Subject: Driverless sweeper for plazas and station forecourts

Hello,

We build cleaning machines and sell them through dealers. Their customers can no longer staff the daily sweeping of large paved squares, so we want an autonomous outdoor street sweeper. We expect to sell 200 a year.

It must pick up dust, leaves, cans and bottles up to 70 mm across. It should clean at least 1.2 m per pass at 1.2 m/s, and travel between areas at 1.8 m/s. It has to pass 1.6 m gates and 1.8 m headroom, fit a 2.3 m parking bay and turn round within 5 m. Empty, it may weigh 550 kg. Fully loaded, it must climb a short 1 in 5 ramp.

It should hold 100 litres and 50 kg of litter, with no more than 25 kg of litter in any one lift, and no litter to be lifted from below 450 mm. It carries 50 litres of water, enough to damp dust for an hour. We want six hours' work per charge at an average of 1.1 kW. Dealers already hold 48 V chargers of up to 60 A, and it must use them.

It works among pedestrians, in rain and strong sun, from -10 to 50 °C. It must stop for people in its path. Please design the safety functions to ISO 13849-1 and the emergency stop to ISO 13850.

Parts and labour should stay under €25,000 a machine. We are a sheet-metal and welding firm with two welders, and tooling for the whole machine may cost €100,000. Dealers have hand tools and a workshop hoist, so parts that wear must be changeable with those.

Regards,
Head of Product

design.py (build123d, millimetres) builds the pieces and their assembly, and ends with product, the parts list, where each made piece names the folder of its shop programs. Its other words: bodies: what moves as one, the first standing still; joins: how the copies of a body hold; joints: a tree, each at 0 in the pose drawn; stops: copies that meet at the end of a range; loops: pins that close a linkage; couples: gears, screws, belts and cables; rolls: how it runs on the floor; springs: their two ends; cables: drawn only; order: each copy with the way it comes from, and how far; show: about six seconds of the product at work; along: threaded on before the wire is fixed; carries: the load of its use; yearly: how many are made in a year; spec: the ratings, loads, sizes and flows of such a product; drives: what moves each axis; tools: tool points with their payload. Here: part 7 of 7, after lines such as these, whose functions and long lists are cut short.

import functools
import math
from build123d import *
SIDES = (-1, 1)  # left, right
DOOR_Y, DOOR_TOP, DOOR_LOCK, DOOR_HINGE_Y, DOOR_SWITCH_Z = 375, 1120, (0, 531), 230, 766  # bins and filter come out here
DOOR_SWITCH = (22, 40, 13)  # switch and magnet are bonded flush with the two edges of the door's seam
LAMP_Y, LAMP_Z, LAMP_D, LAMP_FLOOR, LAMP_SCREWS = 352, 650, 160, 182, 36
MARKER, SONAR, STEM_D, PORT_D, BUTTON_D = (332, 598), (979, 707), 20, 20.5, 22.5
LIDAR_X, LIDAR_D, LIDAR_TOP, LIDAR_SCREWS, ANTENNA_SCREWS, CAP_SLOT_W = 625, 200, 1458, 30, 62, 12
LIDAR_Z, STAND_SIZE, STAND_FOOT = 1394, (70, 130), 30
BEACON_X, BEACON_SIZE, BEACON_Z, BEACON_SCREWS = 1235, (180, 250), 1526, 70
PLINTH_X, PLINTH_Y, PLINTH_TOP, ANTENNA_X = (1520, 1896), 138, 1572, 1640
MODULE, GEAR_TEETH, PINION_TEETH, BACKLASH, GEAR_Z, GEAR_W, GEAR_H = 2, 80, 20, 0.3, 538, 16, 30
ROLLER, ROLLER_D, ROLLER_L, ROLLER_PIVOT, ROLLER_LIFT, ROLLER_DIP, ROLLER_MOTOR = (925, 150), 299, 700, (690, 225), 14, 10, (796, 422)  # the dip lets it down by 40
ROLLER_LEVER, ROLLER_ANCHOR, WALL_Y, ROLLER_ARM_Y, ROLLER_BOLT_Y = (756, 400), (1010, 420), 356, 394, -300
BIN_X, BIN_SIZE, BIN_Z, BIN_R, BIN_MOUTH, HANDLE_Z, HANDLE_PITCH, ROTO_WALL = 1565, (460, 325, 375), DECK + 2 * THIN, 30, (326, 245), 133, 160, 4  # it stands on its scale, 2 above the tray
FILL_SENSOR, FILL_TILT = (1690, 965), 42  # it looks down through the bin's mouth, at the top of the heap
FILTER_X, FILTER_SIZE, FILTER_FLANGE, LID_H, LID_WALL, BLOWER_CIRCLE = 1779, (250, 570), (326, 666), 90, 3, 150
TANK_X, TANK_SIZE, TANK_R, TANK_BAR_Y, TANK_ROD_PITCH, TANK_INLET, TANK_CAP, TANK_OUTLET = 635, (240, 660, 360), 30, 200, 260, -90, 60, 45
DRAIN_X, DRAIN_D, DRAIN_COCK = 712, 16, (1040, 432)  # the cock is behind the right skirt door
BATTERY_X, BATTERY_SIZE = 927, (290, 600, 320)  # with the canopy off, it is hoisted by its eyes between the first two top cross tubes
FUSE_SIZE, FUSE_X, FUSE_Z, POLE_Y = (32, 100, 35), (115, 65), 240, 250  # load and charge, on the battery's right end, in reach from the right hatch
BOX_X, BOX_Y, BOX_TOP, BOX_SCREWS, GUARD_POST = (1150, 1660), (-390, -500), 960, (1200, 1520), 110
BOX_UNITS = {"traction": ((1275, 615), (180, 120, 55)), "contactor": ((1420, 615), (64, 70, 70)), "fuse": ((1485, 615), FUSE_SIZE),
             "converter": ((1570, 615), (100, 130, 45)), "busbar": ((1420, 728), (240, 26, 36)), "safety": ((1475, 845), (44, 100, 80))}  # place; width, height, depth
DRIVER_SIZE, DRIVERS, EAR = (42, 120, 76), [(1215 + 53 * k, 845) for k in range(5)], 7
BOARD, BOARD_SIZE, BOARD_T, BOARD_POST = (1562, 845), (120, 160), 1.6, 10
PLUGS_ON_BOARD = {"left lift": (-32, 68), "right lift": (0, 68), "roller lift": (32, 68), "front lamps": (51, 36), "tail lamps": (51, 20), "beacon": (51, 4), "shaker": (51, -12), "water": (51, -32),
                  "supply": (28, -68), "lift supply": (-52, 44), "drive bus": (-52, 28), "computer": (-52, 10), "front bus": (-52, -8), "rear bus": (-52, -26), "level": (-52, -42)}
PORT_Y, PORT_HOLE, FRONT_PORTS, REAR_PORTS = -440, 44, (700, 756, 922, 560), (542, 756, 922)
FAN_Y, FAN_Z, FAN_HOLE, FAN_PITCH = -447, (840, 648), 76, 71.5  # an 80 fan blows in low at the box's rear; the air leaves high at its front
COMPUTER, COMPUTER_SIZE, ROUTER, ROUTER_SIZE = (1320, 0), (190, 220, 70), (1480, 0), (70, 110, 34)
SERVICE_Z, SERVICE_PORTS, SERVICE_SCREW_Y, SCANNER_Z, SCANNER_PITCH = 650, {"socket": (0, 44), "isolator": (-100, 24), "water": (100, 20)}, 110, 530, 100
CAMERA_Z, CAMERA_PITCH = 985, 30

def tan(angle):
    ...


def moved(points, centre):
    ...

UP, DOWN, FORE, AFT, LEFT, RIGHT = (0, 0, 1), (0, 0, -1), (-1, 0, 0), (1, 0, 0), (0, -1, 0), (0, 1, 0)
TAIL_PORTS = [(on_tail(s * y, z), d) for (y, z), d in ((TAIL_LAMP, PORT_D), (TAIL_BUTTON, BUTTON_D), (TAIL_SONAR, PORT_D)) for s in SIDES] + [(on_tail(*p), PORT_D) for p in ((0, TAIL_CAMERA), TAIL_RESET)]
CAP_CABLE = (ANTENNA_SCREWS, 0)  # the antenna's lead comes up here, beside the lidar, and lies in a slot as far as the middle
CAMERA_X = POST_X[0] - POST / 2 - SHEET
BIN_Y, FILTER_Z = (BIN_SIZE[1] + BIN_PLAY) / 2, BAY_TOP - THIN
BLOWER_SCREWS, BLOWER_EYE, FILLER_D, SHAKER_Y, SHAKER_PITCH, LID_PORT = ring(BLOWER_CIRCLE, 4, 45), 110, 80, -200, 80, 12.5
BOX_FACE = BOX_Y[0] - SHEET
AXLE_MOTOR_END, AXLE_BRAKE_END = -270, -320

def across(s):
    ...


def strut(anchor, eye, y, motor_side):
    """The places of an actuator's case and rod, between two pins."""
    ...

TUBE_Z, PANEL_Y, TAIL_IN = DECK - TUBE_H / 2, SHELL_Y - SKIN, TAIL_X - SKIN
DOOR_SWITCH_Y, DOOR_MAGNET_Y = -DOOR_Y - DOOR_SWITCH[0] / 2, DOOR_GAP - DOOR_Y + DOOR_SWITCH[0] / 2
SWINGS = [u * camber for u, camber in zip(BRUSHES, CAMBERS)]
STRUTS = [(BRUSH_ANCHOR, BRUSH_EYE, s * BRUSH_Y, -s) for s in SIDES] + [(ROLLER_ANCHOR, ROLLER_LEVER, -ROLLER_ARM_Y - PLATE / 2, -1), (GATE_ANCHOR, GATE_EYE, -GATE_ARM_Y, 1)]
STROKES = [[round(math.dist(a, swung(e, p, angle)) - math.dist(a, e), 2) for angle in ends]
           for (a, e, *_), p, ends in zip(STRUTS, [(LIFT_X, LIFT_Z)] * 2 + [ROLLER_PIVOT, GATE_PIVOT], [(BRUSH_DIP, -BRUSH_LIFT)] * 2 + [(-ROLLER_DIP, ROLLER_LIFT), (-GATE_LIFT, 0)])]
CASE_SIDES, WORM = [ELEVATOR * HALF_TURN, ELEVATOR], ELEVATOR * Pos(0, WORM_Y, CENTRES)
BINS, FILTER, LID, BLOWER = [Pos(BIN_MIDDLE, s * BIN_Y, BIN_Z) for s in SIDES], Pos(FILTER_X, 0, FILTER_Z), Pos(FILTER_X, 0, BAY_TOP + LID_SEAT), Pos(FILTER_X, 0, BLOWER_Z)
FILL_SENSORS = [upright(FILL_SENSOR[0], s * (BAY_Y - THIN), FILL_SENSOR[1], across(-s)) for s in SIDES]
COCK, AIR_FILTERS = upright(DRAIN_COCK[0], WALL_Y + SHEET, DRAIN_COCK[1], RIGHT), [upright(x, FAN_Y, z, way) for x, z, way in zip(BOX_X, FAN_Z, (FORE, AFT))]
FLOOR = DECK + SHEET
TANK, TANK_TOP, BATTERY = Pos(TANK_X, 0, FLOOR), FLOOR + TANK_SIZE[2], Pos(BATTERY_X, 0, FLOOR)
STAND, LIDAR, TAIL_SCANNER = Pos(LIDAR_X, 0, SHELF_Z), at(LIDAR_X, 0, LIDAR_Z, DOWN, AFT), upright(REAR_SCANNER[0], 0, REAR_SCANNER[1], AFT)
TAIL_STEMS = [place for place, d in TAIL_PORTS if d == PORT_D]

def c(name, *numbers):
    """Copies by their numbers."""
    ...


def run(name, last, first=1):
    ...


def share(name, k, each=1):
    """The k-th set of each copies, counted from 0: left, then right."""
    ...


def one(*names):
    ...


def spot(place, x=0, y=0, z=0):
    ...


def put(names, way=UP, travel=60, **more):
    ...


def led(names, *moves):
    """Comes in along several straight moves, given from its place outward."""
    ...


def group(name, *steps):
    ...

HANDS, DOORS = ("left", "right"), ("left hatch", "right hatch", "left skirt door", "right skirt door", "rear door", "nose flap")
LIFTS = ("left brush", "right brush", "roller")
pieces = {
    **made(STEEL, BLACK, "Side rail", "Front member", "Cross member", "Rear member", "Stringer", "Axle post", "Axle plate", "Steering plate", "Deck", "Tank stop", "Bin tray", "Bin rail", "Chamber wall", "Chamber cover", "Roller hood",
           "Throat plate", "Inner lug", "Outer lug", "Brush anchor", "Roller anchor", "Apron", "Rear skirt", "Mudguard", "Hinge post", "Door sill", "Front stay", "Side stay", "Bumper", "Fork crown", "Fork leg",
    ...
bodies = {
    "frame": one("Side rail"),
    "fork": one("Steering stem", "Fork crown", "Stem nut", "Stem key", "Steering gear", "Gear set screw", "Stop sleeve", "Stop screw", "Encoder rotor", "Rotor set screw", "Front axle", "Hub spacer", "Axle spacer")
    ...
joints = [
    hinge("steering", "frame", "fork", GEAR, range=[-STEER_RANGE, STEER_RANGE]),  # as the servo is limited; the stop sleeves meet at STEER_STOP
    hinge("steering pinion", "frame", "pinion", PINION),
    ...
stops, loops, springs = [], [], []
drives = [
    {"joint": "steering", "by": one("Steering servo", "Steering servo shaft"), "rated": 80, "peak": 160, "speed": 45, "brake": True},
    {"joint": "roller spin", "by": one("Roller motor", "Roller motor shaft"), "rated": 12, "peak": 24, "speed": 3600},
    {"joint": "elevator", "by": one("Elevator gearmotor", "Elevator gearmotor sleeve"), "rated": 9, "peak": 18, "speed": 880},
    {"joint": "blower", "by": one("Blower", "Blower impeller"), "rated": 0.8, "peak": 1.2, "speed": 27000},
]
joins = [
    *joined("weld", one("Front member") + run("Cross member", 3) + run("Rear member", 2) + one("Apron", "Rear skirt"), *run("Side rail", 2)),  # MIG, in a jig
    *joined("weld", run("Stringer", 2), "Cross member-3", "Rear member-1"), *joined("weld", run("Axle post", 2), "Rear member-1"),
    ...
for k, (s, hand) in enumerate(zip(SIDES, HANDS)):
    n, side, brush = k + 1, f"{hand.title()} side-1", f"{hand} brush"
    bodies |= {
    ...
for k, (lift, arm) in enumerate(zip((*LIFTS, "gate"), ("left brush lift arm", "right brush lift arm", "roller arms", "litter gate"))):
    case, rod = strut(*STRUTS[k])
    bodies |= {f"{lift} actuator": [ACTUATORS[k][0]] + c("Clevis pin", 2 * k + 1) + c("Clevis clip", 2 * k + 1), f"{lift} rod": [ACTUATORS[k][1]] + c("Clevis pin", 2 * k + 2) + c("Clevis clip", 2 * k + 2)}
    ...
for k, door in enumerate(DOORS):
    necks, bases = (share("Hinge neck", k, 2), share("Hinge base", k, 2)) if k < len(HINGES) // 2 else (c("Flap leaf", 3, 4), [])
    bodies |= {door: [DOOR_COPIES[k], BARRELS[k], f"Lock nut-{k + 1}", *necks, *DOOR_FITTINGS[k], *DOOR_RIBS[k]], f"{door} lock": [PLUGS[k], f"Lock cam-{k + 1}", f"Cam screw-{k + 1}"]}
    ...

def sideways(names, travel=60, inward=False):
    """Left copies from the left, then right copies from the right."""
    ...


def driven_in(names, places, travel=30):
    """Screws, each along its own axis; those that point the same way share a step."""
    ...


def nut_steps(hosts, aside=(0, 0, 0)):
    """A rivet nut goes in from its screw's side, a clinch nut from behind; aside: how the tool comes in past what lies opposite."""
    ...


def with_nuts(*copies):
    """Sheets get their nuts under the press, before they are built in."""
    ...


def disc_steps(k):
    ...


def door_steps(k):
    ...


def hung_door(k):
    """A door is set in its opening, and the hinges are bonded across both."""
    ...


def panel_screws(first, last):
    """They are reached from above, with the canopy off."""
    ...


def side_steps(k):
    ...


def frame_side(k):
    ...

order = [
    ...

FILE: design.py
    put(c("Safety scanner", 2), AFT), put(c("Scanner screw", 5, 6), AFT, 100),

    # upper frame and computer
    frame_side(0), frame_side(1), *with_nuts(*one("Lidar shelf", "Computer shelf")),
    group("upper frame", ["@frame side 1"], put(run("Top cross", 4) + one("Nose cross"), RIGHT), put(["@frame side 2"], RIGHT), put(["@lidar shelf-1"], DOWN),
          *nut_steps(run("Top cross", 4) + one("Nose cross") + run("Top rail", 2) + run("Front post", 2) + run("Middle post", 4) + run("Rear post", 2), (-0.3, 0.3, -0.3)),
          put(["@computer shelf-1"], DOWN), put(run("Shelf screw", 4), DOWN)),
    put(["@upper frame"], UP, 900), *[put(share(name, k, 8)) for name in ("Foot washer", "Foot screw") for k in range(2)],
    group("lidar", one("Lidar stand"), put(one("Lidar")), put(run("Lidar screw", 2), DOWN, 130)), put(one("Computer", "Radio router")), put(["@lidar"]), put(run("Computer screw", 8)),
    group("camera", one("Camera mast"), put(one("Front camera"), FORE), put(run("Camera screw", 2), AFT)), put(["@camera"], FORE), put(run("Mast screw", 2), FORE),
    put(one("Front rib", "Middle rib", "Rear rib")), put(run("Rib washer", 6), AFT, 25), put(run("Rib screw", 6), AFT, 25),

    # skin
    group("tail", one("Tail"), put(run("End bracket", 8, 5) + one("Door switch", "Tail seal"), FORE, 200), *driven_in(run("Tail lamp", 2) + run("Stop button", 2) + c("Ultrasonic sensor", 3, 4) + one("Rear camera", "Reset button"), [p for p, _ in TAIL_PORTS], 60),
          *driven_in(run("Stop button nut", 2) + run("Panel nut", 10, 5), [p * Rot(180, 0, 0) for p in [p for p, _ in TAIL_PORTS[2:4]] + TAIL_STEMS], 60),
          put(run("Carrier tape", 2) + one("Exhaust duct"), FORE, 200), put(run("Hinge carrier", 2) + one("Duct gasket"), FORE, 200), *hung_door(4), put(c("Door keeper", 4), FORE, 15)),
    led(["@tail"], (UP, 9), (AFT, 300)), *panel_screws(19, 22), *[led(share("Carrier screw", k, 2), (across(-s), 65), (FORE, 100), (UP, 400)) for k, s in enumerate(SIDES)],
    *[step for k in range(2) for step in hung_door(k + 2)],
    *side_steps(0), *side_steps(1),
    group("nose", one("Nose"), put(run("End bracket", 4) + run("Lamp dish", 2) + c("Flap leaf", 1, 2) + one("Nose seal"), AFT, 160), put(run("Headlamp", 2), FORE), put(run("Headlamp screw", 4), AFT),
          put(one("Nose flap"), FORE), put(c("Flap leaf", 3, 4), DOWN), *sideways(run("Flap pin", 2)), put(run("Flap clip", 2), DOWN, 20), put(one("Flap keeper"), AFT), *door_steps(5)),
    put(["@nose"], FORE, 300), *panel_screws(15, 18),

    # the canopy is bonded on the bench and lifts off as one
    group("lidar dome", one("Lidar cap"), put(one("Satellite antenna")), put(run("Cap screw", 2), DOWN), put(one("Lidar window"), DOWN, 120)),
    group("beacon", one("Beacon plinth"), put(one("Beacon")), put(c("Plinth screw", 1, 2), DOWN)),
    group("antenna", one("Antenna plinth"), put(c("Satellite antenna", 2)), put(c("Plinth screw", 3, 4), DOWN)),
    group("canopy", one("Roof"), {"put": one("Left seam tape", "Right seam tape", "Visor tape"), "in_place": "poured"}, put(one("Visor"), FORE, 300),
          *sideways(one("Left cheek", "Right cheek"), 120), *[led(share("Cheek boss", k, 3), (across(-s), 20), (DOWN, 500)) for k, s in enumerate(SIDES)],
          put(["@lidar dome"], UP, 150), put(["@beacon", "@antenna"])),
    put(["@canopy"], UP, 700), *[step for name in ("Canopy sleeve", "Canopy washer", "Sleeve washer", "Canopy screw") for step in sideways(run(name, 6), 45)],
    *disc_steps(0), *disc_steps(1),
]


def sweeping(turns):
    """The brushes, roller, elevator and blower after so many turns of the discs."""
    return {"left brush spin": 360 * turns, "right brush spin": 360 * turns, "roller spin": 720 * turns, "elevator": 360 * turns, "blower": 1080 * turns}


def cable(d, *legs, finish="black rubber"):
    """A leg is a list of corners, bent to four diameters; it may begin with the body that carries it. Between two legs the cable hangs free."""
    through = []
    for leg in legs:
        body, corners = (leg[0], leg[1:]) if isinstance(leg[0], str) else ("frame", leg)
        points = [Vector(p) for p in corners]
        ways = [(b - a).normalized() for a, b in zip(points, points[1:])]
        wants = [0] + [4 * d * tan(a.get_angle(b) / 2) for a, b in zip(ways, ways[1:])] + [0]
        rooms = [min(1, (b - a).length / max(u + v, 1)) for a, b, u, v in zip(points, points[1:], wants, wants[1:])]
        cuts = [0] + [want * min(a, b) for want, a, b in zip(wants[1:], rooms, rooms[1:])] + [0]
        for a, b, way, u, v in zip(points, points[1:], ways, cuts, cuts[1:]):
            ends = (a + way * u, b - way * v)
            through += [[body, [round(w, 1) for w in p], [round(w, 3) for w in way]] for p in (ends if (ends[1] - ends[0]).length > 2 else ends[1 if b is points[-1] else 0:][:1])]
    return {"d": d, "finish": finish, "through": through}


def port(k, across_by, up_by, to):
    """Out through a grommet of the electrical box, in one of its nine lanes, as far as x = to."""
    inside, z = (BOX_X[1] - 22, REAR_PORTS[k]) if to > BOX_X[1] else (BOX_X[0] + 22, FRONT_PORTS[k])
    return [(x, PORT_Y + 10 * across_by, z + 10 * up_by) for x in (inside, to)]


def plug(name, *corners):
    """From a connector of the controller board, out to a lane and along it."""
    (u, v), (_, y, z) = moved([PLUGS_ON_BOARD[name]], BOARD)[0], corners[0]
    return [(u, BOX_FACE - BOARD_POST - BOARD_T, v), (u, y, v), *([(u, y, z)] if abs(z - v) > 35 else []), *corners]


def on_brush(k, *points):
    """Points of a swing arm; their y counts inboard."""
    return [f"{HANDS[k]} brush swing arm", *[spot(SWINGS[k], x, -SIDES[k] * y, z) for x, y, z in points]]


def over_door(k, z):
    """Links a pair of fittings on the tail, clear of the door, the filter and the duct."""
    (x, y, _), _ = TAIL_ENDS[k]
    return [*TAIL_ENDS[k][::-1], (min(x, BEHIND_TAIL), y, z), (min(x, BEHIND_TAIL), -y, z), *TAIL_ENDS[k + 1]]


def guard_lead(k, *corners):
    """From the safety controller, forward along the deck, to one of the three guards in the nose."""
    x, z = BOX_UNITS["safety"][0][0] + 7 * k, FRONT_PORTS[3] + 10 * k
    return cable(5, [(x, -473, 809), (x, -494, 809), (x, -494, z), (1215, -494, z), *port(3, -1, k, 1125), (1060, -400, z - 30), (300, -400, z - 30), *corners], finish=YELLOW)


def round_battery(k):
    """From the computer's front, forward beside the right top rail, clear of the battery's way out."""
    x, y, lane = 1190 - 10 * k, 60 - 25 * k, 400 + 8 * k
    return [(COMPUTER[0] - COMPUTER_SIZE[0] / 2, y, 1330), (x, y, 1330), (x, lane, 1330), (700, lane, 1330)]


RED, HOSE, GREY, YELLOW, ORANGE = "#b3261e rubber", "#3f86c9 rubber", "#6b6f73 rubber", "#e6b800 rubber", "#e07a1e rubber"
CELL_TOP, BEHIND_TAIL = FLOOR + BATTERY_SIZE[2] + 16, 1962
LOAD_X, CHARGE_X = (BATTERY_X + x for x in FUSE_X)
FUSE_TOP, FUSE_LUG = FLOOR + FUSE_Z + FUSE_SIZE[1] / 2, (BATTERY_SIZE[1] / 2 + FUSE_SIZE[2], FLOOR + FUSE_Z - 36)
TAIL_ENDS = [[spot(place, 0, 0, -depth - far) for far in (34, 0)] for (place, _), depth in zip(TAIL_PORTS, (16, 16, 40, 40, 16, 16, 16, 16))]
BRUSH_LEADS = [on_brush(k, (-165, 62, -31), (-165, 29, -31)) for k in range(2)]
BRUSH_HOSES = [on_brush(k, (-230, 85, 40), (-290, 55, 40), (-335, 0, 64), (-361.4, 0, 37.7)) for k in range(2)]
LAMP_BACK = LAMP_FLOOR + 45

# Rails
#   48 V   battery 150 Ah (BMS, thermistor) - fuse 150 A on its end - isolator - fuse 100 A - contactor 150 A - fused busbar; 25 mm2, 23 A mean, 95 A peak.
#          The charge socket goes through a fuse of 80 A beside the other to the BMS, 60 A.
#   24 V   converter 20 A, fed ahead of the contactor - fused busbar - controller board (10 A), computer (5 A), safety controller (3 A), cooling fan (0.5 A).
#   24 V for the lifts leaves the board and passes two contacts of the safety controller; from there it goes to the three bridges and the gate's actuator alone.
#   3.3 V is made on the controller board.
#   The fan's 45 m3/h, drawn from under the body, carry off the box's 65 W with a rise of 5 K.
# Drives, each on one hybrid cable that also holds the leads of its encoder
#   transaxle, its spring brake and encoder: traction controller 100 A, set to draw 55 A from the battery at most; 3 x 10 mm2, 14 across
#   steering servo, left and right brush, roller, elevator: motor drivers 1 to 5, 30 A; 1.5 to 2.5 mm2, 7 and 8 across; driver 1 also feeds the servo's brake
#   blower: its own driver, on a 15 A way of the busbar and on the drive CAN; it stands still in transit, on wet paving and while the shaker runs
#   three lift actuators with their potentiometers: the board's three bridges, 3.5 A; 6 across
#   gate actuator: its own driver, 1.5 A, on the drive CAN; the computer opens the gate for coarse litter that the ground sensor sees
#   pump, valve, shaker, front lamps, tail lamps, beacon: the board's six switches; tank level: its input
# Sensors
#   drive CAN: computer - board - safety controller - gate actuator (out and back) - drivers 5 to 1 - traction controller - blower
#   sensor CAN with 24 V: right ultrasonic - BMS - left ultrasonic - board - left fill sensor - both load cells - right fill sensor - the two rear ultrasonics
#   sweeping ends, and the machine goes home, when a bin is missing, holds 25 kg, or its heap is 40 under the elevator's lip
#   lidar, two cameras, router and the data of both scanners and the ground sensor: the computer's powered ports; two antennas: the router
#   safety controller: both scanners and the ground sensor (24 V, two channels back, field choice over CANopen Safety), steering encoder, the transaxle's
#   safety encoder, contact edge, two stop buttons, rear door switch, reset button
# Protective stop
#   the safety controller picks the fields from speed, direction and steering angle; only those on the side toward which the machine moves count
#     forward at 2.2 m/s (it stops in 1.3 m): 1.8 m ahead, 0.9 m to each side of the middle; sweeping at 1.4 m/s: 1.0 m and 0.9 m
#     creeping at 0.3 m/s: 0.2 m and 0.9 m, past bristles and toes; in gates 0.68 m, but only while the discs' drivers are disabled
#     in reverse, beyond 20 degrees of steering, and down slopes of over 1 in 20 (known only from the computer's IMU, which is no safety sensor), it may only creep; the field bends with the path, and the rear scanner watches 0.3 m behind the tail
#   the ground sensor trips on what stands over 120 high within the body's width, or on a step down of over 60 in the wheels' path; litter and a kerb alongside don't
#   a warning field of twice the length slows the machine; a protective field takes the torque off the traction drive and closes its brake, and the brushes stop
#   the contactor stays in: the machine can steer, creep away to the side that is free, and goes on by itself 2 s after the field has cleared
# Emergency stop
#   a stop button, the rear door's switch, the contact edge or too high a speed drops the contactor, the drivers' enable and the lifts' 24 V;
#   the brakes of drive and steering close by their springs, and only the reset button starts the machine again
# Frost
#   under 3 C it sweeps dry: the cock empties the tank, the pump blows valve and nozzles clear, and the fill hose runs empty through its open coupling
# Cables and hoses are tied to the frame every 200 mm, and the leads of the canopy, nose, sides and tail have plugs; neither ties nor plugs are drawn
cables = [
    # battery, isolator, charge socket
    *[cable(10, [(x, POLE_Y, CELL_TOP), (x, POLE_Y, 895), (x, 318, 895), (x, 318, FUSE_TOP)], finish=RED) for x in (LOAD_X, CHARGE_X)],
    cable(10, [(LOAD_X, *FUSE_LUG), (LOAD_X, 410, 705), (365, 410, 705), (365, -100, 705), (335, -100, 656), (292, -100, 656)], finish=RED),
    cable(10, [(292, -100, 644), (360, -100, 644), (360, -350, 656), (1075, -350, 656), (1075, -448, 706), (1440, -448, 706), (1485, -410, 706), (1485, -410, 665)], finish=RED),
    cable(10, [(LOAD_X, -POLE_Y, CELL_TOP), (LOAD_X, -POLE_Y, 895), (1095, -338, 895), (1095, -338, 696), (1095, -433, 696), (1205, -433, 696), (1268, -410, 728), (1300, -410, 728)]),
    cable(14, [(286, 0, SERVICE_Z), (335, 0, SERVICE_Z), (335, 0, 740), (335, 392, 740), (CHARGE_X, 392, 722), (CHARGE_X, *FUSE_LUG)], finish=ORANGE),
    # links in the electrical box
    *[cable(d, [(a, -410, z), (b, -410, z)], finish=RED) for d, a, b, z in ((10, 1469, 1452, 600), (6, 1501, 1520, 600), (10, 1388, 1365, 630))],
    *[cable(d, [(x, -412, a), (x, -412, b)]) for d, x, a, b in ((10, 1404, 650, 715), (10, 1340, 675, 715), (6, 1530, 680, 715), (10, 1427, 741, 785), (5, 1478, 741, 795), (5, 1200, 785, 675))],
    *[cable(9, [(a, -430, 860), (a + gap, -430, 860)]) for a, gap in [(x + DRIVER_SIZE[0] / 2, 11) for x, _ in DRIVERS[:4]] + [(1448, 5)]],
    cable(5, [(1478, -462, 795), (1478, -462, 680), (1436, -450, 680), (1436, -450, 650)]),
    cable(5, [(1462, -468, 795), (1462, -468, 700), (1320, -468, 700), (1320, -425, 700), (1320, -425, 675)], finish=YELLOW),
    cable(4, [(1540, -424, 728), (1570, -424, 728), *port(1, 0, 1, 1695), (1695, -440, FAN_Z[1] + 40)], finish=RED),
    cable(6, plug("supply", (1515, -450, 728), (1515, -429, 728)), finish=RED),
    cable(5, plug("drive bus", (1497, -440, 845)), finish=GREY),
    cable(6, plug("lift supply", (1497, -440, 889)), finish=RED),
    # motors
    cable(14, [(1362, -444, 569), (1378, -444, 569), (1450, -446, 538), (1778, -440, 542), (1778, -440, 410), (1778, -155, 410), (1778, -155, 303)], finish=ORANGE),
    cable(8, [(1215, -465, 790), (1215, -465, 756), *port(1, -1, 0, 1060), (1060, -450, 560), (450, -450, 560), (450, -450, 742), (450, -44, 742)]),
    cable(7, [(1268, -465, 790), (1268, -465, 746), *port(1, -1, -1, 1070), (1070, -440, 550), (620, -440, 550), (567, -365, 560), (567, -365, 450)], BRUSH_LEADS[0]),
    cable(7, [(1321, -465, 790), (1321, -465, 766), *port(1, 0, 1, 1050), (1050, -440, 570), (630, -440, 570), (575, -357, 570), (575, -357, 470), (575, 300, 470)], BRUSH_LEADS[1]),
    cable(8, [(1374, -465, 790), (1374, -465, 756), (1300, -440, 756), (1040, -440, 756), (1040, -430, 560), (630, -430, 560), (585, -365, 560), (585, -365, 445), (585, 40, 445), (640, 40, 445)],
          ["roller arms", (ROLLER_MOTOR[0], 185, ROLLER_MOTOR[1]), (ROLLER_MOTOR[0], ROLLER_ARM_Y - 176, ROLLER_MOTOR[1])]),
    cable(7, [(1427, -465, 790), (1427, -465, 766), (1380, -431, 766), (1120, -431, 766), (1120, -431, 830), (1120, 394, 830), (1290, 394, 720), spot(WORM, 0, 42, -300), spot(WORM, 0, 42, -230)]),
    cable(8, [(1540, -412, 728), (1570, -412, 728), *port(1, 1, -1, 1810), (1810, -430, 1290), (1810, -42, 1290)]),
    cable(5, [(1355, -425, 675), (1355, -425, 697), (1590, -445, 697), *port(1, 0, -1, 1795), (1795, -440, 1300), (1795, -49, 1300)], finish=GREY),
    cable(6, plug("left lift", *port(2, -1, 1, 1020), (1020, -450, 580), (620, -450, 580), (575, -368, 580), (575, -368, 490)), ["left brush actuator", (560, -392, 420), (560, -398, 420)]),
    cable(6, plug("right lift", *port(2, -1, 0, 1030), (1030, -440, 590), (640, -440, 590), (567, -355, 590), (567, -355, 485), (560, 290, 485)),
          ["right brush actuator", (560, 372, 420), (560, 398, 420)]),
    cable(6, plug("roller lift", *port(2, 0, 1, 1010), (1010, -415, 600), (880, -415, 600), (880, -415, 495)), ["roller actuator", (905, -436, 445), (905, -436, 432)]),
    cable(7, [(1458, -455, 795), (1458, -455, 690), (1250, -455, 690), *port(0, -1, -1, 1000), (1000, -385, 680), (580, -374, 600), (580, -374, 425), (580, -100, 425), (600, -72, 400)],
          ["gate actuator", *[spot(strut(*STRUTS[3])[0], 46, 38, far) for far in (50, 21)]]),
    # water and dust
    cable(6, plug("water", *port(2, 1, 0, 1105), (1105, -430, 830), (1105, 420, 830), (1105, 420, 640), (820, 420, 640), (820, 420, 581))),
    cable(5, [(775, 385, 570), (720, 385, 570), (680, 400, 600), (482, 400, 600), (482, 365, 600), (482, 365, 549)]),
    cable(4, plug("level", *port(2, 1, 1, 700), (700, TANK_INLET, 932), (700, TANK_INLET, 880), (TANK_X + 16, TANK_INLET, 880))),
    cable(5, plug("shaker", *port(2, 1, 1, FILTER_X), (FILTER_X, -430, 1220), (FILTER_X, SHAKER_Y, 1220), (FILTER_X, SHAKER_Y, 1125))),
    cable(12, [(276, 100, SERVICE_Z), (390, 100, SERVICE_Z + 8), (390, 100, 960), (TANK_X, TANK_INLET, 960), (TANK_X, TANK_INLET, TANK_TOP + 30)], finish=HOSE),
    cable(12, [(DRAIN_X, 0, FLOOR - 22), (DRAIN_X, 0, 442), (DRAIN_COCK[0], 0, 436), spot(COCK, 0, 0, -36)], finish=HOSE),
    cable(8, [(TANK_X, 374, 556), (TANK_X, 447, 556), (930, 447, 556), (930, 385, 556), (885, 385, 556)], finish=HOSE),
    cable(8, [(877, 385, 587), (877, 385, 625), (560, 365, 625), (501, 365, 625), (501, 365, 549)], finish=HOSE),
    cable(8, [(509, 359, 536), (582, 359, 536), (582, 359, 460), (598, -270, 460)], BRUSH_HOSES[0], finish=HOSE),
    cable(8, [(509, 371, 536), (575, 371, 536), (575, 371, 455)], BRUSH_HOSES[1], finish=HOSE),
    # lamps
    cable(5, plug("front lamps", *port(2, 0, 0, 1000), (1000, -450, 610), (370, -450, 610), (335, -480, 598), (335, -524, 598))),
    cable(5, [(329, -524, 598), (329, -440, 598), (LAMP_BACK, -LAMP_Y - 3, LAMP_Z), (LAMP_FLOOR, -LAMP_Y - 3, LAMP_Z)]),
    cable(5, [(LAMP_FLOOR, 3 - LAMP_Y, LAMP_Z), (LAMP_BACK, 3 - LAMP_Y, LAMP_Z), (LAMP_BACK, -280, 735), (LAMP_BACK, 280, 735), (LAMP_BACK, LAMP_Y - 3, LAMP_Z), (LAMP_FLOOR, LAMP_Y - 3, LAMP_Z)]),
    cable(5, [(LAMP_FLOOR, LAMP_Y + 3, LAMP_Z), (LAMP_BACK, LAMP_Y + 3, LAMP_Z), (332, 440, 598), (332, 524, 598)]),
    cable(5, plug("tail lamps", *port(2, 0, 0, 1880), (1880, -440, 1062), *TAIL_ENDS[0])),
    cable(5, over_door(0, 1278)),
    cable(5, plug("beacon", *port(2, 0, 1, 1700), (1700, -440, 1368), (1700, 30, 1368), (BEACON_X + 60, 30, 1368), (BEACON_X, 0, 1368), (BEACON_X, 0, BEACON_Z))),
    # stop buttons, reset button, door switch, contact edge, ground sensor, scanners and the encoders of steering and traction
    cable(4, [(1484, -430, 795), (1484, -430, 766), *port(1, 1, 1, 1990), (1990, DOOR_SWITCH_Y, DOOR_SWITCH_Z), (TAIL_IN - DOOR_SWITCH[2], DOOR_SWITCH_Y, DOOR_SWITCH_Z)], finish=YELLOW),
    cable(6, [(1478, -469, 800), (1478, -480, 756), *port(1, -1, 0, 1870), (1870, -440, 1188), *TAIL_ENDS[2]], finish=YELLOW),
    cable(6, over_door(2, 1270), finish=YELLOW),
    cable(4, [*TAIL_ENDS[2][::-1], *TAIL_ENDS[7]], finish=YELLOW),
    guard_lead(-1, (237, -400, 520), (237, -400, 452), (237, -545, 452), (237, -575, 405), (237, -617, 405), (237, -617, 425)),
    guard_lead(0, (237, -400, 530), (237, -165, 530), (237, -165, 400), (228, -100, 366), (228, -38, 366)),
    guard_lead(1, (215, -300, 585), (215, -20, 585), (215, -20, SCANNER_Z + 18)),
    cable(5, [(1490, -455, 795), (1490, -455, 766), *port(1, -1, 1, 1850), (1850, -440, 385), (1850, -20, 385), (2010, -20, 385), spot(TAIL_SCANNER, -20, 18, 25)], finish=YELLOW),
    cable(5, [(1468, -452, 795), (1468, -452, 746), *port(1, -1, -1, 1740), (1740, -440, 440), (1778, -370, 380), (1778, -370, 218), (1778, AXLE_BRAKE_END, 218)], finish=YELLOW),
    cable(5, [(1458, -440, 795), (1458, -440, 776), (1230, -452, 776), *port(1, -1, 1, 1080), (1000, -345, 766), (385, -345, 766), (385, -336, 602), (385, -60, 602), (366, -24, 602)], finish=YELLOW),
    # sensor bus
    cable(5, plug("front bus", *port(2, -1, -1, 1045), (982, -470, 800), (982, -470, 707), (982, -524, 707)), finish=GREY),
    cable(5, [(976, -524, 707), (976, -455, 707), (915, -400, 880), (915, -256, 880), (915, -256, CELL_TOP - 2)], finish=GREY),
    cable(5, [(915, -244, CELL_TOP - 2), (915, -244, 910), (1095, -244, 910), (1095, 430, 910), (SONAR[0], 455, 800), (SONAR[0], 455, 707), (SONAR[0], 524, 707)], finish=GREY),
    cable(5, plug("rear bus", *port(2, 0, -1, 1686), (1686, -440, FILL_SENSOR[1]), spot(FILL_SENSORS[0], 4, 0, -16)), finish=GREY),
    *[cable(5, [spot(sensor, 4 * s, 0, -16), spot(sensor, 4 * s, 0, -45), (1760, s * 396, 880), (1760, s * 410, 455), (1700, s * BIN_Y, 440), (1700, s * BIN_Y, 484), (1738, s * BIN_Y, 484)], finish=GREY)
      for s, sensor in zip(SIDES, FILL_SENSORS)],
    cable(5, [(1872, -BIN_Y, 484), (1912, -BIN_Y, 484), (1912, -BIN_Y, 440), (1912, BIN_Y, 440), (1912, BIN_Y, 484), (1872, BIN_Y, 484)], finish=GREY),
    cable(5, [spot(FILL_SENSORS[1], -4, 0, -16), spot(FILL_SENSORS[1], -4, 0, -74), (1850, 425, 870), *TAIL_ENDS[5]], finish=GREY),
    cable(5, over_door(4, 1286), finish=GREY),
    # computer
    cable(7, [(1310, -425, 737), (1290, -428, 746), (1110, -430, 746), (1062, -420, 800), (1062, -420, 1100), (1244, -420, 1341), (1244, -105, 1341)], finish=RED),
    cable(5, plug("computer", *port(2, 0, -1, 1070), (1070, -430, 1070), (1282, -430, 1341), (1282, -105, 1341)), finish=GREY),
    cable(5, [(1396, -96, 1345), (1396, -96, 1375), (1457, -41, 1375), (1457, -41, 1309)], finish=GREY),
    cable(6, [*round_battery(0), (700, 20, 1330), (700, 20, LIDAR_Z + 6), (672, 20, LIDAR_Z + 6)], finish=GREY),
    cable(5, [*round_battery(1), (400, 0, 1200), (340, 0, CAMERA_Z), (CAMERA_X, 0, CAMERA_Z)], finish=GREY),
    cable(5, [*round_battery(2), (400, 58, 1200), (220, 58, 820), (220, 58, 600), (220, 20, 585), (220, 20, SCANNER_Z + 18)], finish=GREY),
    cable(5, [*round_battery(3), (400, 165, 1200), (237, 165, 820), (237, 165, 400), (228, 100, 366), (228, 38, 366)], finish=GREY),
    cable(5, [(1415, 60, 1330), (1945, 60, 1330), (1945, 0, 1290), (1945, 0, 1240), *TAIL_ENDS[6]], finish=GREY),
    cable(5, [(1415, 72, 1332), (1830, 72, 1332), (1830, 440, 1332), (1830, 440, 385), (1830, 20, 385), (2010, 20, 385), spot(TAIL_SCANNER, 20, 18, 25)], finish=GREY),
    cable(5, [(1480, -41, 1309), (1480, -41, 1360), (1480, -400, 1360), (720, -400, 1340), (LIDAR_X + CAP_CABLE[0], 0, 1340), (LIDAR_X + CAP_CABLE[0], 0, LIDAR_TOP), (LIDAR_X + 22, 0, LIDAR_TOP), (LIDAR_X, 0, LIDAR_TOP + 12)]),
    cable(5, [(1503, -41, 1309), (1503, -41, 1351), (1545, 0, 1351), (ANTENNA_X, 0, 1351), (ANTENNA_X, 0, PLINTH_TOP + 6)]),
]

product = {
    "name": "Autonomous outdoor street sweeper",
    "yearly": 200,
    "pieces": pieces,
    "bodies": bodies,
    "joins": joins,
    "joints": joints,
    "stops": stops,
    "loops": loops,
    "springs": springs,
    "couples": [
        {"follows": "steering pinion", "drive": "steering", "ratio": -GEAR_TEETH / PINION_TEETH, "between": one("Steering pinion", "Steering gear")},
        {"follows": "roller motor", "drive": "roller spin", "between": one("Motor pulley", "Roller pulley"), "belt": "Roller belt-1"},
        {"follows": "elevator foot", "drive": "elevator", "between": c("Drum tube", 1, 3), "belt": "Elevator belt-1"},  # belt and cleats run round, but are drawn standing
    ],
    "rolls": {"along": FORE, "wheels": [["front wheel", "Front tyre-1"], ["left wheel", "Rear tyre-1"], ["right wheel", "Rear tyre-2"]]},
    "drives": drives,
    "tools": [{"on": f"Bin-{k}", "at": spot(place, 0, 80, ROTO_WALL), "payload_kg": 25} for k, place in enumerate(BINS, 1)],
    "carries": [{"on": run("Bin", 2), "newtons": 500}, {"on": one("Water tank"), "newtons": 500}],
    "cables": cables,
    "order": order,
    "show": [
        {"move": {f"{lift} actuator": up for lift, (_, up) in zip(LIFTS, STROKES)}, "seconds": 0.8},
        {"move": {**{f"{lift} actuator": 0 for lift in LIFTS}, **sweeping(1)}, "seconds": 1},
        {"move": {"roll": 700, "gate actuator": STROKES[3][0], **sweeping(4)}, "seconds": 2, "steady": True},
        {"move": {"steering": 40, "left brush swing": -18, **sweeping(5)}, "seconds": 0.8, "steady": True},
        {"move": {"steering": -40, "left brush swing": 0, "right brush swing": 18, "gate actuator": 0, **sweeping(7)}, "seconds": 1.2, "steady": True},
        {"move": {"steering": 0, "right brush swing": 0, **sweeping(8)}, "seconds": 0.8},
    ],
    "spec": {"grams": 400000, "volts": 48, "watts": 1100, "run_hours": 6, "use": "vehicle, outdoor", "celsius": [-10, 50],
             "flows": [{"of": "water", "bar": 0.1, "in": [TANK_X, TANK_INLET, TANK_TOP + 26], "out": [TANK_X, TANK_SIZE[1] / 2 + 40, FLOOR + TANK_OUTLET], "bore": 5}]},  # through the tank only: beyond it the hoses are among the cables
}
